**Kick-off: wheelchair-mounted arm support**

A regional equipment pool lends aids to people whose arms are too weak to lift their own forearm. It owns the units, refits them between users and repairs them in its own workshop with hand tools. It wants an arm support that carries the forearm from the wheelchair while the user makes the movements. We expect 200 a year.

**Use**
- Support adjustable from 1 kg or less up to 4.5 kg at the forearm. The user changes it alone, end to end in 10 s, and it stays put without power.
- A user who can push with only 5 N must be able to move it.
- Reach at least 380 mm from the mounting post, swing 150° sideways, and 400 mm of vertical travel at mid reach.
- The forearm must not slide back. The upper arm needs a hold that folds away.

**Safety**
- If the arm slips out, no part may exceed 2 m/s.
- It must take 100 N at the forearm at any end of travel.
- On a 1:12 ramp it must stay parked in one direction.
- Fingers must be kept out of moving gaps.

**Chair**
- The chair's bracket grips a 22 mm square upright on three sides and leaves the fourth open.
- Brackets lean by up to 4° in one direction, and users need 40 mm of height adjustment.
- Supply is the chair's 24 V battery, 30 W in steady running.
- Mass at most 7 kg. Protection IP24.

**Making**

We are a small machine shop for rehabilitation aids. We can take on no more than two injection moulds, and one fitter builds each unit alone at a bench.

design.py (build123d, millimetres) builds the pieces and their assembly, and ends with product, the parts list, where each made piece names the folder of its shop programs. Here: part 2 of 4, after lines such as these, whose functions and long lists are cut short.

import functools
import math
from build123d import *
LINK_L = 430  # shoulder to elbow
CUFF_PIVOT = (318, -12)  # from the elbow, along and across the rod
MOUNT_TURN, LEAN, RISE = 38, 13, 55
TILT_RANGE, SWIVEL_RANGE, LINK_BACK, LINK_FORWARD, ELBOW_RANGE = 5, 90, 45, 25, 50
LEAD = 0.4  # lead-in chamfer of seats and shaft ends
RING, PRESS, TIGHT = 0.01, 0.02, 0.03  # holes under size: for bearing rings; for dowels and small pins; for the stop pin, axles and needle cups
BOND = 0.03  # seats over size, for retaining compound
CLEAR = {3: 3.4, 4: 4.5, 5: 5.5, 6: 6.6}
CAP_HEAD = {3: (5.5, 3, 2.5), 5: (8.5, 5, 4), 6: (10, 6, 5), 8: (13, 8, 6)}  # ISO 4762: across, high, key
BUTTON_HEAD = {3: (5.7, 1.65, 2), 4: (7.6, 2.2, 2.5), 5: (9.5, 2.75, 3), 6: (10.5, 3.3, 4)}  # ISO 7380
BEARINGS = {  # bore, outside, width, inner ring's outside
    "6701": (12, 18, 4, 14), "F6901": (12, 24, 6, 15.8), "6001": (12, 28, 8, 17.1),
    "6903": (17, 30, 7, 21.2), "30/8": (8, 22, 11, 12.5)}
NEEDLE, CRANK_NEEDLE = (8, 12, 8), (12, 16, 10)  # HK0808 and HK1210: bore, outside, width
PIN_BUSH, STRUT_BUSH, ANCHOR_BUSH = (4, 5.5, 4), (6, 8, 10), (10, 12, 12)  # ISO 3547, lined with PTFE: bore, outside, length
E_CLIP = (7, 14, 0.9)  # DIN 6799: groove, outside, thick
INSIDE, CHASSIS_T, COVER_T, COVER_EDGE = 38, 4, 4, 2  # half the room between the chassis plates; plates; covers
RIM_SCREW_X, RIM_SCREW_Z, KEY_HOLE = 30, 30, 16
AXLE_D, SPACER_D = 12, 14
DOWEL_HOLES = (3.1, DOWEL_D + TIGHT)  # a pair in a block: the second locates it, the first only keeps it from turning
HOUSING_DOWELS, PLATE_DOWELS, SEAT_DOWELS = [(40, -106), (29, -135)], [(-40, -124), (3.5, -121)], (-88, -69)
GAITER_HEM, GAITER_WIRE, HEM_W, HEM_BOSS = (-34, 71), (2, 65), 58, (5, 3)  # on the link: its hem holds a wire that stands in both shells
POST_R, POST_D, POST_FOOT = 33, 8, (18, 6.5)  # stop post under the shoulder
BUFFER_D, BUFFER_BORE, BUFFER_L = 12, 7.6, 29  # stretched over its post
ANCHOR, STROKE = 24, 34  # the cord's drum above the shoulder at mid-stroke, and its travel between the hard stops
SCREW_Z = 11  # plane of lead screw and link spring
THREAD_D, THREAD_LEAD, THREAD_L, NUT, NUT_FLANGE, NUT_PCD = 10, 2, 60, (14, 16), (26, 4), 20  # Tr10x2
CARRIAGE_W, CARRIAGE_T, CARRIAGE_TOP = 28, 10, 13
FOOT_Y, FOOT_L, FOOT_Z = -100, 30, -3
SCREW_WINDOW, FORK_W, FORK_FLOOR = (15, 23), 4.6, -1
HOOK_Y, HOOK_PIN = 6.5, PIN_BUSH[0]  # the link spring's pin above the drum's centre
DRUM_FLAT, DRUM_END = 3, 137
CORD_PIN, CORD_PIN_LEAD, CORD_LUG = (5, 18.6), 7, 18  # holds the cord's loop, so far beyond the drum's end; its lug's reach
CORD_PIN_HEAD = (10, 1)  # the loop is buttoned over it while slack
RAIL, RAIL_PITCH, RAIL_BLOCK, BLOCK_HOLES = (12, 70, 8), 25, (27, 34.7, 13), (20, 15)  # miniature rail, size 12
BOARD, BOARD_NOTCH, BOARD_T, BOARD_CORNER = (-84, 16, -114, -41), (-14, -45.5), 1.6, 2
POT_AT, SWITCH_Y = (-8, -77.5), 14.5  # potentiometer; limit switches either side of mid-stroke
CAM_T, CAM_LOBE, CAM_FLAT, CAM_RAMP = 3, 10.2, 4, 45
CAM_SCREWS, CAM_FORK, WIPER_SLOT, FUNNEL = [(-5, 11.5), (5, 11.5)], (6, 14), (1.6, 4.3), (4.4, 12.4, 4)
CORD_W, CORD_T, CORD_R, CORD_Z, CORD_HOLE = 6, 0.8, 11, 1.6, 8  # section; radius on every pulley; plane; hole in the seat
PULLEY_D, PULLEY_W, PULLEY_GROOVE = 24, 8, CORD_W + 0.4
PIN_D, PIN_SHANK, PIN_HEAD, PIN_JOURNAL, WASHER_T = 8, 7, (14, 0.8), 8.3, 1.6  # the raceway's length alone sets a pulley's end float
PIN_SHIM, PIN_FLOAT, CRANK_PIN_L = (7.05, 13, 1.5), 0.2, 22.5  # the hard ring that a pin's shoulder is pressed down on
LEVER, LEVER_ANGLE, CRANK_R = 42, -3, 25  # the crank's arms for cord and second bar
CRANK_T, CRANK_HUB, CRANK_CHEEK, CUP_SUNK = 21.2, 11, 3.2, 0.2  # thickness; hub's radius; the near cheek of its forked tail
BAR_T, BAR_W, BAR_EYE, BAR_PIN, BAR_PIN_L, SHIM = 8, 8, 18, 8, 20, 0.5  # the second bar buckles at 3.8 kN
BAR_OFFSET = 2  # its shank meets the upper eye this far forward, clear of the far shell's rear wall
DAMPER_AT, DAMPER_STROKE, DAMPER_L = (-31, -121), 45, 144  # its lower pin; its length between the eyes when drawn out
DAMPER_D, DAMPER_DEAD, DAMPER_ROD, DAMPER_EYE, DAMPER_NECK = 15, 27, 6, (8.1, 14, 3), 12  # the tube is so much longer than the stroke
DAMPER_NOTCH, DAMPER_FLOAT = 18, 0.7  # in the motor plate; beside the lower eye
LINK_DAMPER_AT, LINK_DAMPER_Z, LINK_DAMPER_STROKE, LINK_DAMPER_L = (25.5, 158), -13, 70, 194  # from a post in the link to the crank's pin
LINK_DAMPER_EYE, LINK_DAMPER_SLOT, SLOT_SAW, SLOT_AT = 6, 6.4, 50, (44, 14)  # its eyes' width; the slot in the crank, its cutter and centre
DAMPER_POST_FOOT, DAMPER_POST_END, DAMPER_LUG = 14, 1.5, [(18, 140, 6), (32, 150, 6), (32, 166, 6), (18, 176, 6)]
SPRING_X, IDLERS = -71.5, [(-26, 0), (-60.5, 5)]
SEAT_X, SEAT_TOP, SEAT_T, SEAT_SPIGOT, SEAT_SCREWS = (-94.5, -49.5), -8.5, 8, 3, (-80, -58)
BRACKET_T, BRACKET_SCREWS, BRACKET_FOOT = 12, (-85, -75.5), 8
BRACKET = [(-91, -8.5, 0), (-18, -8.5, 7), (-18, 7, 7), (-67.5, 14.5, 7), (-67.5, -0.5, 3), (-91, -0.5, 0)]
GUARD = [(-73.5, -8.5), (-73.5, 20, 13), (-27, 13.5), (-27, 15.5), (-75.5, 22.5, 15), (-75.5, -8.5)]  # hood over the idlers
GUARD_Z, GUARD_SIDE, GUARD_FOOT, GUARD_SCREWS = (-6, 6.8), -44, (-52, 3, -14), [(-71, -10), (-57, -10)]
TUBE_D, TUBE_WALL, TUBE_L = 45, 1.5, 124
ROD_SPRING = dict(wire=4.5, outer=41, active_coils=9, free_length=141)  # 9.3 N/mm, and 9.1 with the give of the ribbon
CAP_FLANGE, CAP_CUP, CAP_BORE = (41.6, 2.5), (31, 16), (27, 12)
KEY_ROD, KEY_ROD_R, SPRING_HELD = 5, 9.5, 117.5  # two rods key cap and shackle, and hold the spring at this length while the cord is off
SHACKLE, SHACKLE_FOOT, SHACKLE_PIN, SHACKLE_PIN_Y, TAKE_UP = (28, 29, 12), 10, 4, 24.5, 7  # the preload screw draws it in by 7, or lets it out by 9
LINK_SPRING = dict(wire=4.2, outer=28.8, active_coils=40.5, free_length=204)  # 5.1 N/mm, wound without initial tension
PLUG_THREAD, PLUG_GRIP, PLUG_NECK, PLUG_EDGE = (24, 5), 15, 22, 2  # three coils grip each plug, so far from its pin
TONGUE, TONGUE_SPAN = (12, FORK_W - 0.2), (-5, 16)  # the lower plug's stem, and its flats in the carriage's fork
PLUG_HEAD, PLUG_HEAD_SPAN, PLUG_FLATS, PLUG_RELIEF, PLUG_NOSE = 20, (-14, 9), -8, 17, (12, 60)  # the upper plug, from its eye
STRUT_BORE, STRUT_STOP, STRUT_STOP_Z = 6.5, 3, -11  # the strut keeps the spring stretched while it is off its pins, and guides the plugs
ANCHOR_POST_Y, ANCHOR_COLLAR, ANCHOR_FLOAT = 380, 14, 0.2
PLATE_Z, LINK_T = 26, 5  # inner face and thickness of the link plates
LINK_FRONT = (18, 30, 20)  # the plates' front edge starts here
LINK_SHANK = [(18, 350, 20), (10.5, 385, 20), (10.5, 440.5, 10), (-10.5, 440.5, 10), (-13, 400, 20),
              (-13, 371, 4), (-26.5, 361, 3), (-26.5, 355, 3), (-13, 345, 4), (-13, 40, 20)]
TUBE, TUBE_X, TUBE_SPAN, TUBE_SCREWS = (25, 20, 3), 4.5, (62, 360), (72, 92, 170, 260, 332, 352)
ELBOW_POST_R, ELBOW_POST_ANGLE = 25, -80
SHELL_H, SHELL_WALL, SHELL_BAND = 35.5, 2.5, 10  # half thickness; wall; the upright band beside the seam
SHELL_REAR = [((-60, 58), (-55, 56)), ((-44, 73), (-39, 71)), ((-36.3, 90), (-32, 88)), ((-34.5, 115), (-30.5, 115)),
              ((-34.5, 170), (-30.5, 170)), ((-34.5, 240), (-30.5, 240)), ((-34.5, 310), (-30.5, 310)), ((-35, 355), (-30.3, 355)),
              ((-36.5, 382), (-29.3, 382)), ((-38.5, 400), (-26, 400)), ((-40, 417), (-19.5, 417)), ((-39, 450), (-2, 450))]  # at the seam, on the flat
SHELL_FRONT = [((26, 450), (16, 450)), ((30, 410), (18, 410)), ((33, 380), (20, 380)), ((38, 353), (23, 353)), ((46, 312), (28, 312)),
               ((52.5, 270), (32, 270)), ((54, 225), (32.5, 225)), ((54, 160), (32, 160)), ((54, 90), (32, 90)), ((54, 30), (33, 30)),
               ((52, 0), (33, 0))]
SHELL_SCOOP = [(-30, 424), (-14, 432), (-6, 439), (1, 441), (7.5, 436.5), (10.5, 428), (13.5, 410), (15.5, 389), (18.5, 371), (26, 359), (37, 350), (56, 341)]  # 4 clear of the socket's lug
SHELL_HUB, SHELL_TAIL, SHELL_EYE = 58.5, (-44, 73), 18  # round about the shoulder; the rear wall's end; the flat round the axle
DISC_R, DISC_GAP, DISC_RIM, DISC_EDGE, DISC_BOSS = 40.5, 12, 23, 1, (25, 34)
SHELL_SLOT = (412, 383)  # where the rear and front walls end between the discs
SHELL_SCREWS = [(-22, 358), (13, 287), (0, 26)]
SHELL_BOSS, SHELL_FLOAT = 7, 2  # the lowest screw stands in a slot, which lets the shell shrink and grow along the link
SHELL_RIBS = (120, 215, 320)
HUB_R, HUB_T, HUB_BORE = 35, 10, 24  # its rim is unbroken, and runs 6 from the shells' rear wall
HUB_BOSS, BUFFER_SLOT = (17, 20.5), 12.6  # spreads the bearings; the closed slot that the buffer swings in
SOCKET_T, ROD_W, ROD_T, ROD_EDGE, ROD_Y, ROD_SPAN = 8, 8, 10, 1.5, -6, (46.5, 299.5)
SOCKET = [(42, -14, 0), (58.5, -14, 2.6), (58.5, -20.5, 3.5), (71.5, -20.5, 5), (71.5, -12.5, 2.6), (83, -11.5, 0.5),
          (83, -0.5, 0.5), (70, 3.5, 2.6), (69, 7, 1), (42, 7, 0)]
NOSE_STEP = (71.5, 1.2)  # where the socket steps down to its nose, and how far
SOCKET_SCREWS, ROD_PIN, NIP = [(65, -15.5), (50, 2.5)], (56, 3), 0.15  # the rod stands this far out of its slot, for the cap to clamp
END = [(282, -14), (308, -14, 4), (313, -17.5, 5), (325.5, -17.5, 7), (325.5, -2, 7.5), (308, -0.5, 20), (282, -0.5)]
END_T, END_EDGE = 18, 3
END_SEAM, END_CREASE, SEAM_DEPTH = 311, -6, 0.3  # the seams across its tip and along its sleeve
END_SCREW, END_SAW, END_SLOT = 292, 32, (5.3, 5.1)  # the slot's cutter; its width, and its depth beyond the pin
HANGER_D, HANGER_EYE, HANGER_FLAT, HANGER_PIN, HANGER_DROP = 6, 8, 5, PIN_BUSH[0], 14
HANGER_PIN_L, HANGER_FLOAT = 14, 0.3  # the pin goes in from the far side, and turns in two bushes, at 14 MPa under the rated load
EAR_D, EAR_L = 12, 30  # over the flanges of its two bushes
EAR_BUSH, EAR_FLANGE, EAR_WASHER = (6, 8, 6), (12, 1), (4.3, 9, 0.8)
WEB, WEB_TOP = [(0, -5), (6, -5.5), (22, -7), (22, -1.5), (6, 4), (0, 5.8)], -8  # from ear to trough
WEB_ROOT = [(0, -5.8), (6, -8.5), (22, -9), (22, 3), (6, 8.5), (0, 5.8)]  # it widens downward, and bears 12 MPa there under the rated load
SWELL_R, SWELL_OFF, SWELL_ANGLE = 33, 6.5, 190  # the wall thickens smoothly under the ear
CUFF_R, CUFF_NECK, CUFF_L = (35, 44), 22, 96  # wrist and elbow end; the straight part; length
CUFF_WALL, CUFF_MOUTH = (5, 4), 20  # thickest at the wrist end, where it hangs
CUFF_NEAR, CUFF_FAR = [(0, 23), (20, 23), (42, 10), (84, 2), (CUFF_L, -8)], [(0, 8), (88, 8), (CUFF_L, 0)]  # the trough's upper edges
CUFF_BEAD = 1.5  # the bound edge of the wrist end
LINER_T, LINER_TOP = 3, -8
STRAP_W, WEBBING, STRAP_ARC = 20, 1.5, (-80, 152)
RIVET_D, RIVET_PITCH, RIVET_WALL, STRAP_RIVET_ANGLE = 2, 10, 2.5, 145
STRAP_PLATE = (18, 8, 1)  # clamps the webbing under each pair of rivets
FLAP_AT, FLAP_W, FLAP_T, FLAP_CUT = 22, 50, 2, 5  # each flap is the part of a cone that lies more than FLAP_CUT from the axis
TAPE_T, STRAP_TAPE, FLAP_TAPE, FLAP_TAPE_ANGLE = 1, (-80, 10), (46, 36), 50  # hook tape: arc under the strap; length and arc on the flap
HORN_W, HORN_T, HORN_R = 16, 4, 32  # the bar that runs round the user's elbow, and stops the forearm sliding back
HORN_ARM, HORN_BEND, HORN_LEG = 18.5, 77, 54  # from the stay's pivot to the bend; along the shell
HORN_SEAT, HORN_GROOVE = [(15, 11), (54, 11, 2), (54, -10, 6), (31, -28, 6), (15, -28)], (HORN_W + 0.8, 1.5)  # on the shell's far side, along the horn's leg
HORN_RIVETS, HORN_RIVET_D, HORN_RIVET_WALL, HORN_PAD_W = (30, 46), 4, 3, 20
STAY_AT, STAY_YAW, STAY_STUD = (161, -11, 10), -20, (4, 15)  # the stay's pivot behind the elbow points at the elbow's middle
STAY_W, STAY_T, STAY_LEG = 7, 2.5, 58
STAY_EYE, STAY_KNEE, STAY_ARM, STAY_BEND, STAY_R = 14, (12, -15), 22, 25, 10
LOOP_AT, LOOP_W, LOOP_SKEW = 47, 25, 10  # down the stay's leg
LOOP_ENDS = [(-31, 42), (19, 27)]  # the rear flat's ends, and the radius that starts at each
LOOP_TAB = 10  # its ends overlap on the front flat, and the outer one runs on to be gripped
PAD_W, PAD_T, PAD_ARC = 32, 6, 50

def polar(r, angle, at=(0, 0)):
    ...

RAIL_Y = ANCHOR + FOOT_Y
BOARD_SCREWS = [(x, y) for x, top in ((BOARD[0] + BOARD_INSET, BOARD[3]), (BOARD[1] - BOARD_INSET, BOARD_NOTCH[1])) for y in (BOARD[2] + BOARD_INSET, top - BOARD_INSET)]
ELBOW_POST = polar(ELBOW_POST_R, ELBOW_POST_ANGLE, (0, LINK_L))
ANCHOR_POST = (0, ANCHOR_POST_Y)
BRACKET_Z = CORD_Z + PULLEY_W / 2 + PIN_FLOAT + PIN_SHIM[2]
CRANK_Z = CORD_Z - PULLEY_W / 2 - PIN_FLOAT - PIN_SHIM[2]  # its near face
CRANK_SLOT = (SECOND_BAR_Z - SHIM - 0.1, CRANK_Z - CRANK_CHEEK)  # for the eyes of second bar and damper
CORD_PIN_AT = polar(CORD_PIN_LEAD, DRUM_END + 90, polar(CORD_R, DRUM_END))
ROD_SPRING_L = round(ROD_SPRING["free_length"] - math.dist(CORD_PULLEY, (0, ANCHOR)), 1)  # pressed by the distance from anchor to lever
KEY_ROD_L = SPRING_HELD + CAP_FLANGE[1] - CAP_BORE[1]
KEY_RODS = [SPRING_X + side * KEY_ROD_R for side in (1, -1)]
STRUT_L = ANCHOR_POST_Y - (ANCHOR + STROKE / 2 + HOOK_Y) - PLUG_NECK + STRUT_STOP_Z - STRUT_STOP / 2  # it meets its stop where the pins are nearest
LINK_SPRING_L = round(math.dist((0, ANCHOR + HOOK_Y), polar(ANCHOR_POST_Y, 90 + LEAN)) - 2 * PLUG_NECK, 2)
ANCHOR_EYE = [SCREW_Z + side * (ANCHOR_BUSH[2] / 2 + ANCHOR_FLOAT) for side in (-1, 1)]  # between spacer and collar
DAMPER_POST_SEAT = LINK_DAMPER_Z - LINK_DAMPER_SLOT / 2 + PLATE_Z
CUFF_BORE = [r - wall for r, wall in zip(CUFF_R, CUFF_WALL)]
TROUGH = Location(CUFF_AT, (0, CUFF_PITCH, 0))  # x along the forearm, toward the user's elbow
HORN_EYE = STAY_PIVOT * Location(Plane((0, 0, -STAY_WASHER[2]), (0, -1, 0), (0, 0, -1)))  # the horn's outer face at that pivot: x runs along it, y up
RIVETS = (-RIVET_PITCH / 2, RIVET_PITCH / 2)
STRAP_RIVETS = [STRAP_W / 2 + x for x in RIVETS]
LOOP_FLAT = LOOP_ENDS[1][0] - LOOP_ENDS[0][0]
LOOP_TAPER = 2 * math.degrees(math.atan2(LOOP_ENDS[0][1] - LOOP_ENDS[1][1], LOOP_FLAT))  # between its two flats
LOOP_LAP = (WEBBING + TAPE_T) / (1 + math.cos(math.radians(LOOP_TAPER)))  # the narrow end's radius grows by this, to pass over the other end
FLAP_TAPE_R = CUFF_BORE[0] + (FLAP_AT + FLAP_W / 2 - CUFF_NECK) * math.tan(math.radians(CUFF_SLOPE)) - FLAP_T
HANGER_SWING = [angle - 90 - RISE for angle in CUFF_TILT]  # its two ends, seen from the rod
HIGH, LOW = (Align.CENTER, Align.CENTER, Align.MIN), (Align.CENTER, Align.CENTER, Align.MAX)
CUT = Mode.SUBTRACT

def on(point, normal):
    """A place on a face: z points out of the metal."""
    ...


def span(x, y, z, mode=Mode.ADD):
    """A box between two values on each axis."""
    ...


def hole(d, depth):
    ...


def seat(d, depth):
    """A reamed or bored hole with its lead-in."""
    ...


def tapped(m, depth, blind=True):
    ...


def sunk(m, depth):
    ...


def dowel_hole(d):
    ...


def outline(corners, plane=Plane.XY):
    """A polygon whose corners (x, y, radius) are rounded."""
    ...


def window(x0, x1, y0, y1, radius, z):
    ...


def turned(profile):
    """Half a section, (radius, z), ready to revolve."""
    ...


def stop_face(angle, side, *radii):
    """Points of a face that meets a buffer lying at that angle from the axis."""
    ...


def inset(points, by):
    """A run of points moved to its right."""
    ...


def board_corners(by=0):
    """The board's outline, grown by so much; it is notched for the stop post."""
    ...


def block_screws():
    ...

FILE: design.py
def make_carriage():
    """About the drum's centre."""
    w, near, far = CARRIAGE_W / 2, SCREW_Z + CARRIAGE_T / 2, SCREW_Z - CARRIAGE_T / 2
    foot, knee, rail = FOOT_Y - FOOT_L / 2, FOOT_Y + FOOT_L / 2, INSIDE - RAIL_BLOCK[2]
    with BuildPart() as carriage:
        extrude(outline([(-w, foot), (w, foot), (w, CARRIAGE_TOP, 8), (-CORD_LUG, CARRIAGE_TOP, 10), (-CORD_LUG, -1, 3), (-w, -7, 7)], Plane.XY.offset(far)), CARRIAGE_T)
        span((-w, w), (foot, knee), (FOOT_Z, rail))
        with BuildSketch(Plane.XY.offset(far)):  # the cord's drum
            Circle(PULLEY_D / 2)
            Polygon((DRUM_FLAT / math.tan(math.radians(DRUM_END)), DRUM_FLAT), (PULLEY_D, DRUM_FLAT), (0, PULLEY_D), polar(PULLEY_D, DRUM_END), align=None, mode=Mode.INTERSECT)
            with Locations((0, STROKE / 2 - ANCHOR)):
                Circle(PULLEY_D / 2 + 0.5, mode=CUT)  # room for the axle's pulley at the lowest setting
        extrude(amount=CORD_Z - PULLEY_W / 2 - far)
        with BuildSketch(Plane.XY.offset(CORD_Z)):
            Circle(PULLEY_D)
            Circle(CORD_R - CORD_T / 2, mode=CUT)
        extrude(amount=PULLEY_GROOVE / 2, both=True, mode=CUT)
        with BuildSketch(Plane.XY.offset(far)):  # rides on the guide sleeve; the slot's ends are the hard stops
            with Locations((0, -ANCHOR)):
                SlotCenterToCenter(STROKE - 0.1, SPACER_D + 0.1, rotation=90)
        extrude(amount=CARRIAGE_T, mode=CUT)
        extrude(window(-SCREW_WINDOW[0] / 2, SCREW_WINDOW[0] / 2, knee, knee + SCREW_WINDOW[1], 3.5, far), CARRIAGE_T, mode=CUT)
        span((-CORD_LUG, w), (FORK_FLOOR, CARRIAGE_TOP), (SCREW_Z - FORK_W / 2, SCREW_Z + FORK_W / 2), CUT)
        with Locations((0, HOOK_Y, near)):
            seat(HOOK_PIN - TIGHT, near - CORD_Z + PULLEY_W)
        with Locations((*CORD_PIN_AT, near)):
            seat(CORD_PIN[0] - PRESS, CARRIAGE_T)
        with Locations(on((0, foot, SCREW_Z), (0, -1, 0))):
            seat(NUT[0] + 0.1, FOOT_L + 4)
        with Locations(*[on((0, foot, SCREW_Z + side * NUT_PCD / 2), (0, -1, 0)) for side in (1, -1)]):
            tapped(3, 7)
        with Locations(*[on((x, y, FOOT_Z), (0, 0, -1)) for x, y in block_screws()]):
            hole(CLEAR[3], rail - FOOT_Z)
            hole(6, 6)
        with Locations(*[on((x, FOOT_Y + y, FOOT_Z), (0, 0, -1)) for x, y in CAM_SCREWS]):
            tapped(3, 6)
    return carriage.part


def cord_pin_profile():
    """From its tip, which is flush with the carriage's near face."""
    (d, length), (head, high) = CORD_PIN, CORD_PIN_HEAD
    r = d / 2 + 0.01
    return [(0, 0), (r - LEAD, 0), (r, LEAD), (r, length, 0.5), (head / 2, length), (head / 2, length + high), (0, length + high)]


def make_cord_pin():
    with BuildPart() as pin:
        revolve(turned(cord_pin_profile()), Axis.Z)
    return pin.part


def make_switch_cam():
    """Hangs from the carriage's foot: a lobe for both limit switches, and a fork whose funnel finds the wiper in its centre detent."""
    ramp, fork = CAM_FLAT / 2 + (CAM_LOBE - 2 * CAM_T) / math.tan(math.radians(CAM_RAMP)), POT_AT[0]
    with BuildPart() as cam:
        span((fork, -fork), (-CAM_FORK[1] / 2, FOOT_L / 2), (-CAM_T, 0))
        lobe = [(-ramp, 0), (-ramp, -2 * CAM_T), (-CAM_FLAT / 2, -CAM_LOBE), (CAM_FLAT / 2, -CAM_LOBE), (ramp, -2 * CAM_T), (ramp, 0)]
        extrude(outline(lobe, Plane.YZ), 3, both=True)
        with Locations((fork, 0)):
            Box(*CAM_FORK, 3 * CAM_T, align=LOW)
            Box(*WIPER_SLOT, 3 * CAM_T, align=LOW, mode=CUT)
        for size, z in ((FUNNEL[:2], 0), (WIPER_SLOT, FUNNEL[2])):
            with BuildSketch(Plane((fork, 0, z - 3 * CAM_T))):
                Rectangle(*size)
        loft(ruled=True, mode=CUT)
        with Locations(*CAM_SCREWS):
            hole(CLEAR[3], CAM_T)
    return cam.part


def make_board():
    with BuildPart() as board:
        extrude(outline(board_corners()), BOARD_T, dir=(0, 0, 1))
        with Locations(*BOARD_SCREWS):
            Hole(1.6)
        for (x, y), d in board_pins():
            with Locations((x, y)):
                Hole(d / 2)
    return board.part


def board_pins():
    """Holes for the pins of potentiometer and limit switches."""
    return ([((POT_AT[0], POT_AT[1] + y), 1.2) for y in POT_PINS]
            + [((0, RAIL_Y + side * (SWITCH_Y + y)), 1.4) for side in (1, -1) for y in SWITCH_PINS])


# ---------------------------------------------------------------- balancer
def make_spring_seat():
    under = SEAT_TOP - SEAT_T
    with BuildPart() as seat_plate:
        span(SEAT_X, (under, SEAT_TOP), (-INSIDE, INSIDE))
        with Locations(on((SPRING_X, under, CORD_Z), (0, -1, 0))):
            Cylinder(TUBE_D / 2 - TUBE_WALL - 0.05, SEAT_SPIGOT, align=HIGH)
        chamfer(seat_plate.faces().sort_by(Axis.Y)[0].edges(), LEAD)
        with Locations(on((SPRING_X, SEAT_TOP, CORD_Z), (0, 1, 0))):
            seat(CORD_HOLE, SEAT_T + SEAT_SPIGOT)
        with Locations(*[on((x, SEAT_TOP, CORD_Z), (0, 1, 0)) for x in KEY_RODS]):
            sunk(3, SEAT_T + SEAT_SPIGOT)
        for x, d in zip(SEAT_DOWELS, DOWEL_HOLES):
            with Locations(on((x, SEAT_TOP - SEAT_T / 2, INSIDE), (0, 0, 1))):
                dowel_hole(d)
        with Locations(*[on((x, SEAT_TOP, BRACKET_Z + BRACKET_T / 2), (0, 1, 0)) for x in BRACKET_SCREWS]):
            tapped(4, SEAT_T + SEAT_SPIGOT, blind=False)
        with Locations(*[on((x, SEAT_TOP, z), (0, 1, 0)) for x, z in GUARD_SCREWS]):
            tapped(3, 6.5)
        with Locations(*[on((x, SEAT_TOP - SEAT_T / 2, side * INSIDE), (0, 0, side)) for x in SEAT_SCREWS for side in (1, -1)]):
            tapped(4, 10)
        with Locations(*[on((SEAT_X[0], SEAT_TOP - SEAT_T / 2, side * RIM_SCREW_Z), (-1, 0, 0)) for side in (1, -1)]):
            tapped(3, 7)
    return seat_plate.part


def make_idler_bracket():
    with BuildPart() as bracket:
        extrude(outline(BRACKET), BRACKET_T)
        with Locations(*[on((x, y, 0), (0, 0, -1)) for x, y in IDLERS]):
            seat(PIN_SHANK - PRESS, BRACKET_T)
        with Locations(*[on((x, SEAT_TOP + BRACKET_FOOT, BRACKET_T / 2), (0, 1, 0)) for x in BRACKET_SCREWS]):
            sunk(4, BRACKET_FOOT)
    return bracket.part


def make_cord_guard():
    """Keeps the gaiter off the idlers, and the cord in their grooves."""
    (far, near), (toe, high, heel), (rear, _) = GUARD_Z, GUARD_FOOT, GUARD[-1]
    with BuildPart() as guard:
        extrude(outline(GUARD, Plane.XY.offset(far)), near - far, dir=(0, 0, 1))
        extrude(outline(GUARD[3:] + [(GUARD[3][0], SEAT_TOP)], Plane.XY.offset(far)), 2, dir=(0, 0, 1))
        span((GUARD_SIDE, 0), (-30, 30), (far, CRANK_Z + 1), CUT)  # the crank passes here
        span((rear, toe), (SEAT_TOP, SEAT_TOP + high), (heel, far))
        with Locations(*[on((x, SEAT_TOP + high, z), (0, 1, 0)) for x, z in GUARD_SCREWS]):
            hole(CLEAR[3], high)
    return guard.part


def groove_profile():
    """The rim of a cord pulley, from -z to +z."""
    r, w, g, root = PULLEY_D / 2, PULLEY_W / 2, PULLEY_GROOVE / 2, CORD_R - CORD_T / 2
    return [(r, -w), (r, -g), (root, -g), (root, g), (r, g), (r, w)]


def pulley(bore):
    with BuildPart() as wheel:
        revolve(turned([(0, -PULLEY_W / 2), *groove_profile(), (0, PULLEY_W / 2)]), Axis.Z)
        with Locations((0, 0, PULLEY_W / 2)):
            seat(bore, PULLEY_W)
    return wheel.part


def make_cord_pulley():
    return pulley(NEEDLE[1] - TIGHT)


def make_axle_pulley():
    """On two bearings side by side."""
    return pulley(BEARINGS["6701"][1] + BOND)


def pin_profile(shank):
    """From the shoulder that it is pressed up to: the needles' raceway above, the shank below."""
    r, s, (head, high) = PIN_D / 2, PIN_SHANK / 2 + 0.01, PIN_HEAD
    return [(0, -shank), (s - LEAD, -shank), (s, LEAD - shank), (s, 0), (r, 0), (r, PIN_JOURNAL, 0.5), (head / 2, PIN_JOURNAL), (head / 2, PIN_JOURNAL + high), (0, PIN_JOURNAL + high)]


def make_idler_pin():
    with BuildPart() as pin:
        revolve(turned(pin_profile(PIN_SHIM[2] + BRACKET_T)), Axis.Z)
    return pin.part


def make_crank_pin():
    """One carries the crank's pulley, one the second bar at the elbow."""
    with BuildPart() as pin:
        revolve(turned(pin_profile(CRANK_PIN_L)), Axis.Z)
    return pin.part


def make_guide_tube():
    with BuildPart() as tube:
        Cylinder(TUBE_D / 2, TUBE_L, align=LOW)
        Hole(TUBE_D / 2 - TUBE_WALL)
    return tube.part


def cap_profile():
    (flange, thick), (cup, high) = CAP_FLANGE, CAP_CUP
    return [(0, 0), (flange / 2 - LEAD, 0), (flange / 2, LEAD), (flange / 2, thick), (cup / 2, thick), (cup / 2, high - 1), (cup / 2 - 1, high), (0, high)]


def make_spring_cap():
    with BuildPart() as cap:
        revolve(turned(cap_profile()), Axis.Z)
        with Locations(on((0, 0, 0), (0, 0, -1))):
            hole(*CAP_BORE)
            with GridLocations(KEY_ROD_R, 1, 3, 1):
                hole(CLEAR[5], CAP_CUP[1])  # the preload screw between the two key rods
    return cap.part


def make_key_rod():
    with BuildPart() as rod:
        Cylinder(KEY_ROD / 2, KEY_ROD_L, align=HIGH)
        with Locations(on((0, 0, 0), (0, 0, -1)), on((0, 0, KEY_ROD_L), (0, 0, 1))):
            tapped(3, 9)
    return rod.part


def make_shackle():
    """Takes the cord's loop on a pin, and slides on the key rods, so that it can't turn."""
    wide, high, thick = SHACKLE
    with BuildPart() as shackle:
        with BuildSketch(Plane.XZ):
            SlotOverall(wide, thick)
        extrude(amount=high, dir=(0, 1, 0))
        span((-wide, wide), (SHACKLE_FOOT, high), (-PULLEY_GROOVE / 2, PULLEY_GROOVE / 2), CUT)
        with Locations(on((0, 0, 0), (0, -1, 0))):
            tapped(5, SHACKLE_FOOT, blind=False)
        with Locations(*[on((side * KEY_ROD_R, 0, 0), (0, -1, 0)) for side in (1, -1)]):
            hole(KEY_ROD + 0.2, SHACKLE_FOOT)
        with Locations((0, SHACKLE_PIN_Y, thick / 2)):
            seat(SHACKLE_PIN - TIGHT, thick)
    return shackle.part


def coil(spring, length):
    with BuildPart() as tube:
        Cylinder(spring["outer"] / 2, length, align=HIGH)
        Hole(spring["outer"] / 2 - spring["wire"])
    return tube.part


def make_rod_spring():
    return coil(ROD_SPRING, ROD_SPRING_L)


def make_link_spring():
    with BuildPart() as spring:
        add(coil(LINK_SPRING, LINK_SPRING_L))
        with Locations(on((0, 0, 0), (0, 0, -1)), on((0, 0, LINK_SPRING_L), (0, 0, 1))):
            hole(PLUG_THREAD[0], PLUG_GRIP)
    return spring.part


def link_spring_line(lean, setting):
    """The distance between the link spring's pins, and its angle to the link."""
    line = Vector(ANCHOR_POST) - Vector(polar(ANCHOR + HOOK_Y + setting, 90 - lean))
    return line.length, math.degrees(math.atan2(-line.X, line.Y))


def lower_plug_profile():
    stem, r, foot, top = TONGUE[0] / 2, PLUG_THREAD[0] / 2, TONGUE_SPAN[0], PLUG_NECK + PLUG_GRIP
    return [(0, foot), (stem - PLUG_EDGE, foot), (stem, foot + PLUG_EDGE), (stem, PLUG_NECK), (r, PLUG_NECK), (r, top - PLUG_EDGE), (r - PLUG_EDGE, top), (0, top)]


def make_lower_plug():
    """From the hook pin, which it rocks on."""
    (wide, thick), top = TONGUE, PLUG_NECK + PLUG_GRIP
    with BuildPart() as plug:
        revolve(turned(lower_plug_profile()), Axis.Z)
        for side in (1, -1):
            span((-wide, wide), (side * thick / 2, side * wide), TONGUE_SPAN, CUT)
        with Locations(on((0, thick / 2, 0), (0, 1, 0))):
            seat(PIN_BUSH[1], thick)
        with Locations((0, 0, top)):
            seat(STRUT_BUSH[0] + 0.1, PLUG_GRIP)
    return plug.part


def upper_plug_profile():
    head, r, relief, nose = (d / 2 for d in (PLUG_HEAD, PLUG_THREAD[0], PLUG_RELIEF, PLUG_NOSE[0]))
    (chin, top), end, tip = PLUG_HEAD_SPAN, -PLUG_NECK - PLUG_GRIP, -PLUG_NOSE[1]
    return [(0, tip), (nose - LEAD, tip), (nose, tip + LEAD), (nose, end), (r - PLUG_EDGE, end), (r, end + PLUG_EDGE), (r, -PLUG_NECK),
            (relief, -PLUG_NECK), (relief, chin), (head, chin), (head, top - PLUG_EDGE), (head - PLUG_EDGE, top), (0, top)]


def make_upper_plug():
    """From the anchor post. The strut stands out through its eye until the spring is stretched, and the stop is pressed in above it."""
    wide = ANCHOR_BUSH[2] / 2
    with BuildPart() as plug:
        revolve(turned(upper_plug_profile()), Axis.Z)
        for side in (1, -1):
            span((-PLUG_HEAD, PLUG_HEAD), (side * wide, side * PLUG_HEAD), (PLUG_FLATS, PLUG_HEAD), CUT)
        with Locations(on((0, 0, -PLUG_NOSE[1]), (0, 0, -1))):
            seat(STRUT_BUSH[1], STRUT_BUSH[2] + 1)
            hole(STRUT_BORE, PLUG_NOSE[1] + PLUG_HEAD)
        with Locations(on((0, wide, 0), (0, 1, 0))):
            seat(ANCHOR_BUSH[1], 2 * wide)
        with Locations(on((PLUG_HEAD / 2, 0, STRUT_STOP_Z), (1, 0, 0))):
            hole(STRUT_STOP - PRESS, PLUG_HEAD)
    return plug.part


def make_strut():
    """It buckles at 1.4 kN, and holds 430 N."""
    with BuildPart() as strut:
        Cylinder(STRUT_BUSH[0] / 2, STRUT_L, align=HIGH)
    return strut.part


def make_crank():
    """The cord's lever ahead, a forked tail for second bar and damper behind, and a stop face under each; from its near face."""
    low, high = stop_face(ELBOW_RANGE - 90, 1, 39, 22), stop_face(-RISE - 90, -1, 22, 36.5)
    lever = [polar(CRANK_HUB, 83), (0, 0), polar(CRANK_HUB, -86), (*low[1], 4), (*low[0], 3), (50, -8, 6), (50, 5, 6)]
    tail = [(0, 4.5), (-15, 4.5, 6), (-21, 8, 8), (-33, 8, 7), (*high[1], 2), (*high[0], 4), (0, -7)]
    with BuildPart() as crank:
        with BuildSketch() as blank:
            Circle(CRANK_HUB)
            add(outline(lever[::-1]))
            add(outline(tail))
            fillet([v for v in blank.vertices() if v.X < -1 and abs(math.hypot(v.X, v.Y) - CRANK_HUB) < 0.01 and abs(v.Y) > 1], 2.6)
        extrude(amount=CRANK_T, dir=(0, 0, -1))
        span((-2 * CRANK_R, -CRANK_HUB), (-30, 30), [z - CRANK_Z for z in CRANK_SLOT], CUT)
        with Locations((*SLOT_AT, LINK_DAMPER_Z - CRANK_Z)):
            Cylinder(SLOT_SAW / 2, LINK_DAMPER_SLOT, mode=CUT)  # for the link damper's eye
        with Locations(on((0, 0, 0), (0, 0, 1)), on((0, 0, -CRANK_T), (0, 0, -1))):
            seat(CRANK_NEEDLE[1] - TIGHT, CRANK_T)
        with Locations((-CRANK_R, 0)):
            seat(BAR_PIN - TIGHT, CRANK_T)
        with Locations(polar(LEVER, LEVER_ANGLE)):
            seat(PIN_SHANK - PRESS, CRANK_T)
    return crank.part


def damper_line(rise):
    """The damper's length and heading while the rod is so far above level."""
    line = Vector(polar(CRANK_R, rise + 180)) - Vector(DAMPER_AT)
    return line.length, math.degrees(math.atan2(line.Y, line.X))


def link_damper_line(turn):
    """The link damper's length and heading, seen from the link, while the rod is so far above square."""
    line = Vector(polar(LEVER, turn + LEVER_ANGLE)) - Vector(LINK_DAMPER_AT)
    return line.length, math.degrees(math.atan2(line.Y, line.X))


def damper_post_profile():
    foot, r, (groove, _, thick), clip = DAMPER_POST_FOOT / 2, BAR_PIN / 2, E_CLIP, DAMPER_POST_SEAT + LINK_DAMPER_SLOT
    neck = clip + thick + 0.1
    top = neck + DAMPER_POST_END
    return [(0, 0), (foot, 0), (foot, DAMPER_POST_SEAT), (r, DAMPER_POST_SEAT), (r, clip), (groove / 2, clip), (groove / 2, neck), (r, neck), (r, top - LEAD), (r - LEAD, top), (0, top)]


def make_damper_post():
    """The link damper's upper eye turns on it."""
    with BuildPart() as post:
        revolve(turned(damper_post_profile()), Axis.Z)
        with Locations(on((0, 0, 0), (0, 0, -1))):
            tapped(5, 8.5)
    return post.part


def make_damper_sleeve():
    """The damper's lower eye turns on it."""
    with BuildPart() as sleeve:
        Cylinder(BAR_PIN / 2, DAMPER_EYE[2] + 2 * DAMPER_FLOAT, align=HIGH)
        Hole(2.55)
    return sleeve.part


def make_second_bar():
    with BuildPart() as bar:
        with BuildSketch() as flat:
            Rectangle(BAR_W, LINK_L, align=(Align.CENTER, Align.MIN), rotation=-math.degrees(math.atan2(BAR_OFFSET, LINK_L)))
            with Locations((0, 0), (0, LINK_L)):
                Circle(BAR_EYE / 2)
            fillet([v for v in flat.vertices() if abs(abs(v.X - BAR_OFFSET * v.Y / LINK_L) - BAR_W / 2) < 0.01], 4)
        extrude(amount=BAR_T)
        with Locations((0, 0, BAR_T), (0, LINK_L, BAR_T)):
            seat(NEEDLE[1] - TIGHT, BAR_T)
    return bar.part


# ---------------------------------------------------------------- link
def link_plate(foot, side, lug=()):
    """From its inner face outward."""
    out = (0, 0, side)
    with BuildPart() as plate:
        extrude(outline([*foot, LINK_FRONT, *lug, *LINK_SHANK]), LINK_T, dir=out)
        with Locations(on((0, 0, side * LINK_T), out)):
            seat(BEARINGS["F6901"][1] + BOND, LINK_T)
        with Locations(on((0, LINK_L, 0), (0, 0, -side))):
            seat(AXLE_D - TIGHT * side, LINK_T)  # pressed into the near plate, a slip fit in the far one
        with Locations(on((*ELBOW_POST, side * LINK_T), out)):
            sunk(4, LINK_T)
        with Locations(on((*ANCHOR_POST, side * LINK_T), out)):
            sunk(5, LINK_T)
        with Locations(*[on((x, y, side * LINK_T), out) for x, y in SHELL_SCREWS]):
            tapped(3, LINK_T, blind=False)
    return plate.part


def make_near_link_plate():
    return link_plate([(-18, -17, 16), (17, -17, 16)], 1)


def make_far_link_plate():
    """Its two lugs meet the buffer at the ends of the link's travel."""
    back, forward = stop_face(-90 - LINK_BACK, -1, 38, 20), stop_face(LINK_FORWARD - 90, 1, 20, 38)
    with BuildPart() as plate:
        add(link_plate([(-36, -14, 3), (*back[0], 2), (*back[1], 3), (-5, -20, 10), (*forward[0], 3), (*forward[1], 2), (30, -26, 3)], -1, DAMPER_LUG))
        with Locations(on((*LINK_DAMPER_AT, -LINK_T), (0, 0, -1))):
            sunk(5, LINK_T)
        with Locations(*[on((TUBE_X, y, -LINK_T), (0, 0, -1)) for y in TUBE_SCREWS]):
            sunk(4, LINK_T)
    return plate.part


def make_link_tube():
    """Stiffens the link sideways."""
    wide, high, wall = TUBE
    with BuildPart() as tube:
        span((-wide / 2, wide / 2), TUBE_SPAN, (-high / 2, high / 2))
        span((wall - wide / 2, wide / 2 - wall), TUBE_SPAN, (wall - high / 2, high / 2 - wall), CUT)
        with Locations(*[on((0, y, -high / 2), (0, 0, -1)) for y in TUBE_SCREWS]):
            tapped(4, high, blind=False)  # through both walls
    return tube.part

def anchor_post_profile():
    r, collar = ANCHOR_BUSH[0] / 2 - 0.01, ANCHOR_COLLAR / 2
    return [(0, -PLATE_Z), (r - LEAD, -PLATE_Z), (r, LEAD - PLATE_Z), (r, ANCHOR_EYE[1]), (collar, ANCHOR_EYE[1]), (collar, PLATE_Z), (0, PLATE_Z)]


def make_anchor_post():
    """Ties the link plates together, and carries the link spring's upper plug."""
    with BuildPart() as post:
        revolve(turned(anchor_post_profile()), Axis.Z)
        with Locations(*[on((0, 0, side * PLATE_Z), (0, 0, side)) for side in (1, -1)]):
            tapped(5, 8.5)
    return post.part


def make_anchor_spacer():
    with BuildPart() as ring:
        Cylinder(ANCHOR_COLLAR / 2, ANCHOR_EYE[0] + PLATE_Z, align=HIGH)
        Hole(ANCHOR_BUSH[0] / 2 + 0.05)
    return ring.part


def make_elbow_post():
    with BuildPart() as post:
        Cylinder(POST_D / 2, 2 * PLATE_Z)
        chamfer(post.edges().filter_by(GeomType.CIRCLE), LEAD)
        with Locations(*[on((0, 0, side * PLATE_Z), (0, 0, side)) for side in (1, -1)]):
            tapped(4, 8.5)
    return post.part


def limb(levels):
    """Ruled through outlines: (height, share of the way from seam to flat, inset)."""
    with BuildPart() as body:
        for z, share, by in levels:
            rear, front = (inset([(a + (c - a) * share, b + (d - b) * share) for (a, b), (c, d) in rows], by) for rows in (SHELL_REAR, SHELL_FRONT))
            with BuildSketch(Plane.XY.offset(z)):
                with BuildLine():
                    Spline(rear)
                    Line(rear[-1], front[0])
                    Spline(front)
                    Polyline(front[-1], (rear[0][0], front[-1][1]), rear[0])
                make_face()
        loft(ruled=True)
    return body.part


def scoop(by):
    """Takes the limb back to the tongue, and clears the socket when the rod is down."""
    with BuildPart() as body:
        for z, draft in ((-2, -0.8), (SHELL_H + 1, 0)):
            edge = inset(SHELL_SCOOP, by + draft)
            with BuildSketch(Plane.XY.offset(z)):
                with BuildLine():
                    Spline(edge)
                    Polyline(edge[-1], (70, 342), (70, 470), (-50, 470), (-50, 424), edge[0])
                make_face()
        loft(ruled=True)
    return body.part


def disc(wall):
    r, (boss, top) = DISC_R - wall, DISC_BOSS
    foot = -1 if wall else DISC_GAP
    with BuildPart() as body:
        with BuildSketch(Plane((0, LINK_L, 0), (1, 0, 0), (0, -1, 0))):
            with BuildLine():
                edge = [(r - 0.2, DISC_RIM - 0.2 * wall)] if wall else [(r - 0.2 - DISC_EDGE, DISC_RIM + DISC_EDGE), (r - 0.2, DISC_RIM - DISC_EDGE)]
                rim, step = edge[0], (boss - 0.5 * wall, top - 1.2 - 0.8 * wall)
                Polyline(*edge, (r + 0.1 * wall, foot), (0, foot), (0, top - wall), (boss - 0.4 - 0.7 * wall, top - wall), step)
                RadiusArc(step, rim, 36 - wall)
            make_face()
        revolve(axis=Axis((0, LINK_L, 0), (0, 0, 1)))
    return body.part


def shell_hub(wall):
    r, top = SHELL_HUB - wall, SHELL_H - wall
    with BuildPart() as body:
        revolve(turned([(0, -wall), (r, -wall), (r - 0.7, top, 2.5 - 0.6 * wall), (0, top)]), Axis.Z)
    return body.part


def shell_fixings(d, z):
    """A circle at each of the two upper screws, and a slot along the link at the lowest."""
    with BuildSketch(Plane.XY.offset(z)) as fixings:
        with Locations(*SHELL_SCREWS[:2]):
            Circle(d / 2)
        with Locations(SHELL_SCREWS[2]):
            SlotCenterToCenter(SHELL_FLOAT, d, rotation=90)
    return fixings.sketch


@functools.cache
def shell_outside():
    """The near shell as a solid: open below for the carriage and the stops, and slotted so that it lifts off the axle."""
    with BuildPart() as body:
        add(limb([(0, 0, 0), (SHELL_BAND - 1, 0, 0.2), (SHELL_BAND + 2, 0.08, 0.2), (SHELL_H - 1.2, 0.95, 0), (SHELL_H - 0.3, 0.99, 0.3), (SHELL_H, 1, 1.1)]))
        add(scoop(0), mode=CUT)
        add(shell_hub(0))
        add(disc(0))
        for z, draft in ((-1, 0), (SHELL_H + 1, 0.7)):
            eye, tail = SHELL_EYE - draft, (SHELL_TAIL[0] + draft, SHELL_TAIL[1] + draft)
            heel, toe, slot = polar(eye, 207), polar(eye, 2 * draft - LINK_BACK), SPACER_D / 2 + 1 + draft
            lip = -math.sqrt(eye ** 2 - slot ** 2)
            with BuildSketch(Plane.XY.offset(z)):
                with BuildLine():
                    Polyline(toe, polar(70, draft - LINK_BACK), (50, -80), (-90, -80), (-90, 84), polar(22, 117, tail), heel)
                    RadiusArc(heel, (-slot, lip), -eye)
                    Line((-slot, lip), (-slot, 0))
                    ThreePointArc((-slot, 0), (0, slot), (slot, 0))
                    Line((slot, 0), (slot, lip))
                    RadiusArc((slot, lip), toe, -eye)
                make_face()
        loft(ruled=True, mode=CUT)
    return body.part


@functools.cache
def shell_room():
    """All that the mould's core takes out of it."""
    top, (rear, front) = SHELL_H - SHELL_WALL, SHELL_SLOT
    with BuildPart() as room:
        add(limb([(-1, 0, 2.5), (SHELL_BAND - 1, 0, 2.8), (top, 0.9, 2.9)]))
        add(scoop(SHELL_WALL), mode=CUT)
        add(shell_hub(SHELL_WALL))
        add(disc(SHELL_WALL))
        slot = [(-50, rear), (-20, rear), (0, front), (50, front), (50, 480), (-50, 480)]
        extrude(outline(slot, Plane.XY.offset(-1)), DISC_GAP + 1, taper=1.5)
        extrude(shell_fixings(SHELL_BOSS, PLATE_Z + LINK_T), 3, mode=CUT)  # bosses, which bear on the link plate
        with Locations((0, LINK_L, PLATE_Z + LINK_T)):
            Cylinder(SHELL_BOSS / 2, 3, align=HIGH, mode=CUT)
        with Locations((*GAITER_HEM, top - HEM_BOSS[1])):
            Cylinder(HEM_BOSS[0] / 2, HEM_BOSS[1] + 1, align=HIGH, mode=CUT)
            Cylinder(GAITER_WIRE[0] / 2 + 0.1, HEM_BOSS[1], align=HIGH)  # socket for the gaiter's wire
        for y in SHELL_RIBS:
            span((-22, 22), (y - 0.7, y + 0.7), (PLATE_Z + LINK_T, SHELL_H), CUT)
    return room.part


@functools.cache
def make_near_shell():
    with BuildPart() as shell:
        add(shell_outside())
        add(shell_room(), mode=CUT)
        extrude(shell_fixings(CLEAR[3], SHELL_H - LINK_T), LINK_T, mode=CUT)
    return shell.part


def make_far_shell():
    with BuildPart() as shell:
        add(mirror(make_near_shell(), Plane.XY, mode=Mode.PRIVATE))
    return shell.part


# ---------------------------------------------------------------- elbow hub, rod and cuff
def make_elbow_hub():
    """The crank for the second bar and the socket for the rod, in one."""
    _, outside, width, _ = BEARINGS["6001"]
    (boss, top), swing = HUB_BOSS, ELBOW_RANGE - math.degrees((BUFFER_SLOT - BUFFER_D) / 2 / ELBOW_POST_R)
    with BuildPart() as hub:
        with BuildSketch() as blank:
            Circle(HUB_R)
            add(outline([(20, SOCKET[-1][1]), (20, SOCKET[0][1]), *SOCKET[1:-1]]))
            fillet([v for v in blank.vertices() if v.X > 0 and abs(math.hypot(v.X, v.Y) - HUB_R) < 0.01], 3)
        extrude(amount=SOCKET_T, both=True)
        Cylinder(HUB_R, 2 * HUB_T)
        Cylinder(boss, top, align=HIGH)
        with BuildSketch():  # the slot's ends are the elbow's stops
            with BuildLine() as path:
                CenterArc((0, 0), ELBOW_POST_R, ELBOW_POST_ANGLE - swing, 2 * swing)
            SlotArc(path.edge(), BUFFER_SLOT)
        extrude(amount=HUB_T, both=True, mode=CUT)
        span((NOSE_STEP[0], 90), (-30, 30), (SOCKET_T - NOSE_STEP[1], SOCKET_T), CUT)
        span((SOCKET[0][0], 90), (-30, 30), (-SOCKET_T, NIP - ROD_T / 2), CUT)  # the cap's place
        extrude(window(ROD_SPAN[0] - 3, 90, ROD_Y - ROD_W / 2 - 0.03, ROD_Y + ROD_W / 2 + 0.03, 2.6, -SOCKET_T), SOCKET_T + ROD_T / 2, mode=CUT)
        with Locations(on((0, 0, top), (0, 0, 1)), on((0, 0, -HUB_T), (0, 0, -1))):
            seat(outside - RING, width)
            hole(HUB_BORE, top + HUB_T)
        with Locations(on((-CRANK_R, 0, -HUB_T), (0, 0, -1))):
            seat(PIN_SHANK - PRESS, 2 * HUB_T)
        with Locations(*[on((x, y, NIP - ROD_T / 2), (0, 0, -1)) for x, y in SOCKET_SCREWS]):
            tapped(4, 8.5)
    return hub.part


def make_socket_cap():
    thick = SOCKET_T - ROD_T / 2
    with BuildPart() as cap:
        extrude(outline([(x + 0.2 * (x == SOCKET[0][0]), y, r) for x, y, r in SOCKET]), thick, dir=(0, 0, -1))
        with Locations(*SOCKET_SCREWS):
            hole(CLEAR[4], thick)
        with Locations((ROD_PIN[0], ROD_Y)):
            seat(ROD_PIN[1] - PRESS, thick)
    return cap.part


def make_rod():
    with BuildPart() as rod:
        with BuildSketch(Plane.YZ.offset(ROD_SPAN[0])):
            RectangleRounded(ROD_W, ROD_T, ROD_EDGE)
        extrude(amount=ROD_SPAN[1] - ROD_SPAN[0])
        with Locations(on((ROD_PIN[0], 0, -ROD_T / 2), (0, 0, -1))):
            seat(ROD_PIN[1] + 0.1, ROD_T)
        with Locations(on((END_SCREW, -ROD_W / 2, 0), (0, -1, 0))):
            tapped(3, ROD_W, blind=False)
    return rod.part


def end_seams():
    return [((END_SEAM, END[2][1] - 1), (END_SEAM, END[-1][1] + 1)), ((END[0][0] - 1, END_CREASE), (END_SEAM, END_CREASE))]


def make_end_piece():
    (mouth, low), (wide, deep), (first, last) = END[0], END_SLOT, HANGER_SWING
    with BuildPart() as end:
        extrude(outline(END), END_T / 2, both=True)
        fillet([e for e in end.edges() if abs(e.center().Z) > END_T / 2 - 0.1 and e.center().X > mouth + 1], END_EDGE)
        with BuildSketch(Plane.YZ.offset(mouth)):
            with Locations((ROD_Y, 0)):
                RectangleRounded(ROD_W + 0.1, ROD_T + 0.1, ROD_EDGE + 0.05)
        extrude(amount=ROD_SPAN[1] + 0.5 - mouth, mode=CUT)
        chamfer(end.faces().sort_by(Axis.X)[0].inner_wires()[0].edges(), LEAD)
        for side in (1, -1):
            for start, stop in end_seams():
                way = Vector(stop) - Vector(start)
                with BuildSketch(Plane((*start, side * END_T / 2), (0, 0, 1), way)):
                    RegularPolygon(SEAM_DEPTH, 4)
                extrude(amount=way.length, mode=CUT)
        with BuildSketch():  # the hanger swings in this slot, and stops on its floor at either end
            with Locations(polar(END_SAW / 2 - deep, (first + last) / 2, CUFF_PIVOT)):
                Circle(END_SAW / 2)
            with Locations(Location(polar(HANGER_EYE / 2, first - 90, CUFF_PIVOT), first)):
                Rectangle(END_SAW, END_SAW, align=(Align.CENTER, Align.MIN))
        extrude(amount=wide / 2, both=True, mode=CUT)
        with Locations(on((*CUFF_PIVOT, -END_T / 2), (0, 0, -1))):
            seat(PIN_BUSH[1], (END_T + wide) / 2 + PIN_BUSH[2] + 0.6)
        with Locations(on((END_SCREW, low, 0), (0, -1, 0))):
            sunk(3, ROD_Y - low)
    return end.part


def hanger_profile():
    r, eye, foot, shoulder = HANGER_D / 2, HANGER_EYE / 2, -HANGER_DROP - EAR_L, HANGER_FLOAT - HANGER_DROP
    return [(0, foot), (r - LEAD, foot), (r, foot + LEAD), (r, shoulder), (eye, shoulder), (eye, eye - 1.5), (eye - 1.5, eye), (0, eye)]


def make_hanger():
    """From its pin, hanging down."""
    with BuildPart() as hanger:
        revolve(turned(hanger_profile()), Axis.Z)
        for side in (1, -1):
            span((-HANGER_EYE, HANGER_EYE), (side * HANGER_FLAT / 2, side * HANGER_EYE), (1.5 - HANGER_DROP, HANGER_EYE), CUT)
        with Locations(on((0, HANGER_FLAT / 2, 0), (0, 1, 0))):
            seat(HANGER_PIN - PRESS, HANGER_FLAT)
        with Locations(on((0, 0, hanger_profile()[0][1]), (0, 0, -1))):
            tapped(4, 9)
    return hanger.part


def trough(radii, by=0):
    """The solid that one of the cuff's faces bounds, grown by so much, along x."""
    wrist, elbow = (r + by for r in radii)
    with BuildPart() as body:
        revolve(outline([(0, 0), (CUFF_L, 0), (CUFF_L, elbow), (CUFF_NECK, wrist), (0, wrist)]), Axis.X)
    return body.part


def band(radius, thick, start, width, arc):
    """Part of a ring about x; angles count from the far side over the top."""
    with BuildPart() as ring:
        section = outline([(start, -radius), (start + width, -radius), (start + width, -radius - thick), (start, -radius - thick)])
        revolve(section.rotate(Axis.X, -arc[1]), Axis.X, arc[1] - arc[0])
    return ring.part


def round_trough(angle, radius, x):
    """A place on the trough, with z pointing away from its axis."""
    return Rot(90 - angle, 0, 0) * Pos(x, 0, radius)


def horn_leg():
    """The outer face of the horn's leg, where its bend ends: x runs toward the wrist, y up."""
    return Pos(HORN_ARM, 0, HORN_T + HORN_R) * Rot(0, -HORN_BEND, 0) * Pos(0, 0, -HORN_T - HORN_R)


def make_cuff_shell():
    """From the centre of its wrist end, along the forearm."""
    (flange, thick), off = EAR_FLANGE, polar(SWELL_OFF, 180 - SWELL_ANGLE)
    ear = TROUGH.inverse()
    bed = ear * HORN_EYE * horn_leg() * Pos(0, 0, HORN_T)  # the floor of the horn's groove
    with BuildPart() as shell:
        add(trough(CUFF_R))
        with Locations(Location((0, *off), (0, 90, 0))):
            Cylinder(SWELL_R, CUFF_L, align=HIGH)
        with Locations(Rot(0, 90, 0)):
            Torus(CUFF_R[0] - CUFF_BEAD - 0.5, CUFF_BEAD)
        with BuildPart():  # the horn's seat
            extrude(outline(HORN_SEAT[::-1], Plane(bed * Pos(0, 0, -HORN_GROOVE[1]))), HORN_W + HORN_T)
            span((0, CUFF_L), (-50, 0), (-50, 50), Mode.INTERSECT)
        add(trough(CUFF_BORE), mode=CUT)
        for edge, side in ((CUFF_NEAR, 1), (CUFF_FAR, -1)):
            corners = [(-3, edge[0][1]), *[(x, z, 8) for x, z in edge[1:-1]], edge[-1], (CUFF_L + 1, edge[-1][1]), (CUFF_L + 1, 50), (-3, 50)]
            extrude(outline(corners, Plane.XZ), 50, dir=(0, side, 0), mode=CUT)
        span((-3, CUFF_L), (0, CUFF_MOUTH), (0, 50), CUT)  # blunts the near edge
        with BuildPart():  # the web from ear to trough
            loft([ear * outline(WEB, Plane.XY.offset(WEB_TOP)), ear * outline(WEB_ROOT, Plane.XY.offset(thick - EAR_L))], ruled=True)
            add(trough(CUFF_BORE, 1), mode=CUT)
        add(band(CUFF_R[0], 4 * WEBBING, 0, STRAP_W + 1, (90, STRAP_ARC[1] + 1)), mode=CUT)  # beds for the wrist strap and its hook tape
        add(band(CUFF_R[0] - TAPE_T, 2 * TAPE_T, 0, STRAP_W, STRAP_TAPE), mode=CUT)
        with Locations(*[round_trough(STRAP_RIVET_ANGLE, CUFF_R[0], x) for x in STRAP_RIVETS]):
            hole(RIVET_D + 0.1, CUFF_WALL[0])
            with Locations((0, 0, -RIVET_WALL)):
                hole(2 * RIVET_D, CUFF_WALL[0])
        with Locations(ear * Pos(0, 0, -thick)):
            Cylinder(EAR_D / 2, EAR_L - 2 * thick, align=LOW)
            hole(EAR_BUSH[1] - PRESS, EAR_L)
        with Locations(ear * Pos(0, 0, thick - EAR_L)):
            hole(flange + 0.6, CUFF_R[0])  # room for the lower bush, the washer and the screw
        with Locations(bed * Pos(HORN_LEG)):
            Box(2 * HORN_LEG, HORN_GROOVE[0], HORN_T, align=LOW, mode=CUT)
        with Locations(*[bed * Pos(x, 0, HORN_RIVET_WALL) for x in HORN_RIVETS]):
            hole(HORN_RIVET_D + 0.1, HORN_RIVET_WALL)
            Cylinder(HORN_RIVET_D, CUFF_WALL[0], align=HIGH, mode=CUT)  # the rivets' heads lie below the bore
    return shell.part


def make_horn():
    """From the stay's pivot."""
    with BuildPart() as horn:
        with BuildSketch():
            Circle(HORN_W / 2)
            Rectangle(HORN_ARM, HORN_W, align=(Align.MIN, Align.CENTER))
        extrude(amount=HORN_T)
        revolve(horn.faces().sort_by(Axis.X)[-1], Axis((HORN_ARM, 0, HORN_T + HORN_R), (0, -1, 0)), HORN_BEND)
        with BuildSketch(Plane(horn_leg())):
            Rectangle(HORN_LEG - HORN_W / 2, HORN_W, align=(Align.MIN, Align.CENTER))
            with Locations((HORN_LEG - HORN_W / 2, 0)):
                Circle(HORN_W / 2)
        extrude(amount=HORN_T)
        with Locations(*[horn_leg() * Pos(x, 0, HORN_T) for x in HORN_RIVETS]):
            hole(HORN_RIVET_D + 0.1, HORN_T)
        with Locations((0, 0, HORN_T)):
            hole(STAY_STUD[0], HORN_T)
    return horn.part


def make_horn_pad():
    with BuildPart() as pad:
        span((-HORN_PAD_W / 2, HORN_ARM), (-HORN_PAD_W / 2, HORN_PAD_W / 2), (HORN_T, HORN_T + PAD_T))
        revolve(pad.faces().sort_by(Axis.X)[-1], Axis((HORN_ARM, 0, HORN_T + HORN_R), (0, -1, 0)), HORN_BEND)
    return pad.part


def make_liner():
    with BuildPart() as liner:
        add(trough(CUFF_BORE))
        add(trough(CUFF_BORE, -LINER_T), mode=CUT)
        span((0, CUFF_L), (-50, 50), (LINER_TOP, 50), CUT)
    return liner.part


def make_wrist_strap():
    """Loop-faced webbing, riveted at its near end."""
    with BuildPart() as strap:
        add(band(CUFF_R[0], WEBBING, 0, STRAP_W, STRAP_ARC))
        with Locations(*[round_trough(STRAP_RIVET_ANGLE, CUFF_R[0], x) for x in STRAP_RIVETS]):
            Cylinder(RIVET_D / 2 + 0.05, 4 * WEBBING, mode=CUT)
    return strap.part


def make_strap_plate():
    long, wide, thick = STRAP_PLATE
    with BuildPart() as plate:
        with BuildSketch():
            SlotOverall(long, wide)
        extrude(amount=thick)
        with Locations(*[(x, 0) for x in RIVETS]):
            Hole(RIVET_D / 2 + 0.05)
    return plate.part


def make_strap_tape():
    with BuildPart() as tape:
        add(band(CUFF_R[0] - TAPE_T, TAPE_T, 0, STRAP_W, STRAP_TAPE))
    return tape.part


def flap(inside):
    """Loop-faced cloth on the trough's own cone, so far inside its bore."""
    with BuildPart() as cloth:
        add(trough(CUFF_BORE, -inside))
        add(trough(CUFF_BORE, -inside - FLAP_T), mode=CUT)
        span((FLAP_AT, FLAP_AT + FLAP_W), (-50, 50), (FLAP_CUT, 50), Mode.INTERSECT)
    return cloth.part


def make_flap():
    return flap(0)


def make_under_flap():
    return flap(LINER_T)


def flap_tape_arc():
    return 90 - FLAP_TAPE[1] / 2, 90 + FLAP_TAPE[1] / 2


def make_flap_tape():
    with BuildPart() as tape:
        add(band(FLAP_TAPE_R - TAPE_T, TAPE_T, -FLAP_TAPE[0] / 2, FLAP_TAPE[0], flap_tape_arc()))
    return tape.part


def stay_leg():
    """The front face of the stay's leg, where its bend ends: x runs down the leg."""
    return Pos(STAY_ARM, STAY_KNEE[1], STAY_T + STAY_R) * Rot(0, -STAY_BEND, 0) * Pos(0, 0, -STAY_T - STAY_R)


def stay_rivets():
    return [LOOP_AT + x for x in RIVETS]


def stay_head():
    """The flat between pivot and bend."""
    with BuildSketch() as head:
        Circle(STAY_EYE / 2)
        with Locations(Vector(STAY_KNEE) / 2):
            SlotCenterToCenter(math.hypot(*STAY_KNEE), STAY_W, math.degrees(math.atan2(*STAY_KNEE[::-1])))
        with Locations(STAY_KNEE):
            Rectangle(STAY_ARM - STAY_KNEE[0], STAY_W, align=(Align.MIN, Align.CENTER))
        Circle(CLEAR[4] / 2, mode=CUT)
    return head.sketch


def make_stay():
    """From its pivot. It hangs out of the way, and is turned up for the loop to go round the upper arm."""
    with BuildPart() as stay:
        extrude(stay_head(), STAY_T, dir=(0, 0, 1))
        revolve(stay.faces().sort_by(Axis.X)[-1], Axis((STAY_ARM, 0, STAY_T + STAY_R), (0, -1, 0)), STAY_BEND)
        with Locations(stay_leg()):
            span((0, STAY_LEG), (-STAY_W / 2, STAY_W / 2), (0, STAY_T))
            with Locations(*[(x, 0, STAY_T) for x in stay_rivets()]):
                hole(RIVET_D + 0.1, STAY_T)
    return stay.part


def loop_rivets():
    """On the loop's rear flat: x along it, z across."""
    return [polar(along, 90 - LOOP_SKEW) for along in RIVETS]


def make_arm_loop():
    """Loop-faced webbing, from the back of its rear flat; its ends overlap on the front one."""
    (left, wide), (right, narrow) = LOOP_ENDS
    with BuildPart() as loop:
        with BuildSketch():
            with BuildLine() as middle:
                rear = Line((right, -WEBBING / 2), (left, -WEBBING / 2))
                inner = JernArc(rear @ 1, rear % 1, wide - WEBBING / 2, 180 + LOOP_TAPER)
                PolarLine(inner @ 1, LOOP_FLAT, LOOP_TAPER)
                outer = JernArc(rear @ 0, -(rear % 0), narrow - WEBBING / 2 + LOOP_LAP, LOOP_TAPER - 180)
                PolarLine(outer @ 1, LOOP_FLAT + LOOP_TAB, 180 + LOOP_TAPER)
            trace(middle.edges(), WEBBING)
        extrude(amount=LOOP_W / 2, both=True)
        with Locations(*[on((x, 0, z), (0, 1, 0)) for x, z in loop_rivets()]):
            hole(RIVET_D + 0.1, WEBBING)
    return loop.part


def make_loop_tape():
    with BuildPart() as tape:
        Box(LOOP_FLAT - LOOP_TAB, LOOP_W, TAPE_T, align=HIGH)
    return tape.part


def make_arm_pad():
    """It covers the strap plate and the rivets' heads."""
    with BuildPart() as pad:
        span([x for x, _ in LOOP_ENDS], (-WEBBING - PAD_T, -WEBBING), (-PAD_W / 2, PAD_W / 2))
        for face, (x, r), side in zip([pad.faces().sort_by(Axis.X)[k] for k in (0, -1)], LOOP_ENDS, (-1, 1)):
            revolve(face, Axis((x, -r, 0), (0, 0, -side)), PAD_ARC)
    return pad.part


# ---------------------------------------------------------------- bought parts
POT_PINS, SWITCH_PINS = (-28.5, 25, 29), (-5.08, 0, 5.08)
SWITCH_HINGE = (-5.4, 5.3)
CONTACTS = {4: [polar(1.75, 45 + 90 * k) for k in range(4)], 3: [polar(1.7, -90 * k) for k in range(3)]}  # M8, A-coded
CLIP_D, CLIP_W, CLIP_T, CLIP_SCREW = 5, 10, 1.2, 10.5  # nylon P-clip


def hex_socket(z, key, depth):
    with BuildSketch(Plane.XY.offset(z)) as socket:
        RegularPolygon(key / 2, 6, major_radius=False)
    return extrude(socket.sketch, -depth, mode=CUT)


def shank(d, length):
    return [(0, -length), (0.38 * d, -length), (d / 2, 0.12 * d - length)]


def make_cap_screw(d, length):
    head, high, key = CAP_HEAD[d]
    with BuildPart() as screw:
        revolve(turned([*shank(d, length), (d / 2, 0), (head / 2, 0), (head / 2, high - 0.3), (head / 2 - 0.3, high), (0, high)]), Axis.Z)
        hex_socket(high, key, high / 2)
    return screw.part


def make_button_screw(d, length):
    head, high, key = BUTTON_HEAD[d]
    with BuildPart() as screw:
        with BuildSketch(Plane.XZ):
            with BuildLine():
                Polyline((0.7 * key, high), (0, high), *shank(d, length), (d / 2, 0), (head / 2, 0), (head / 2, 0.25))
                RadiusArc((0.7 * key, high), (head / 2, 0.25), 0.55 * head)
            make_face()
        revolve(axis=Axis.Z)
        hex_socket(high, key, 0.6 * high)
    return screw.part
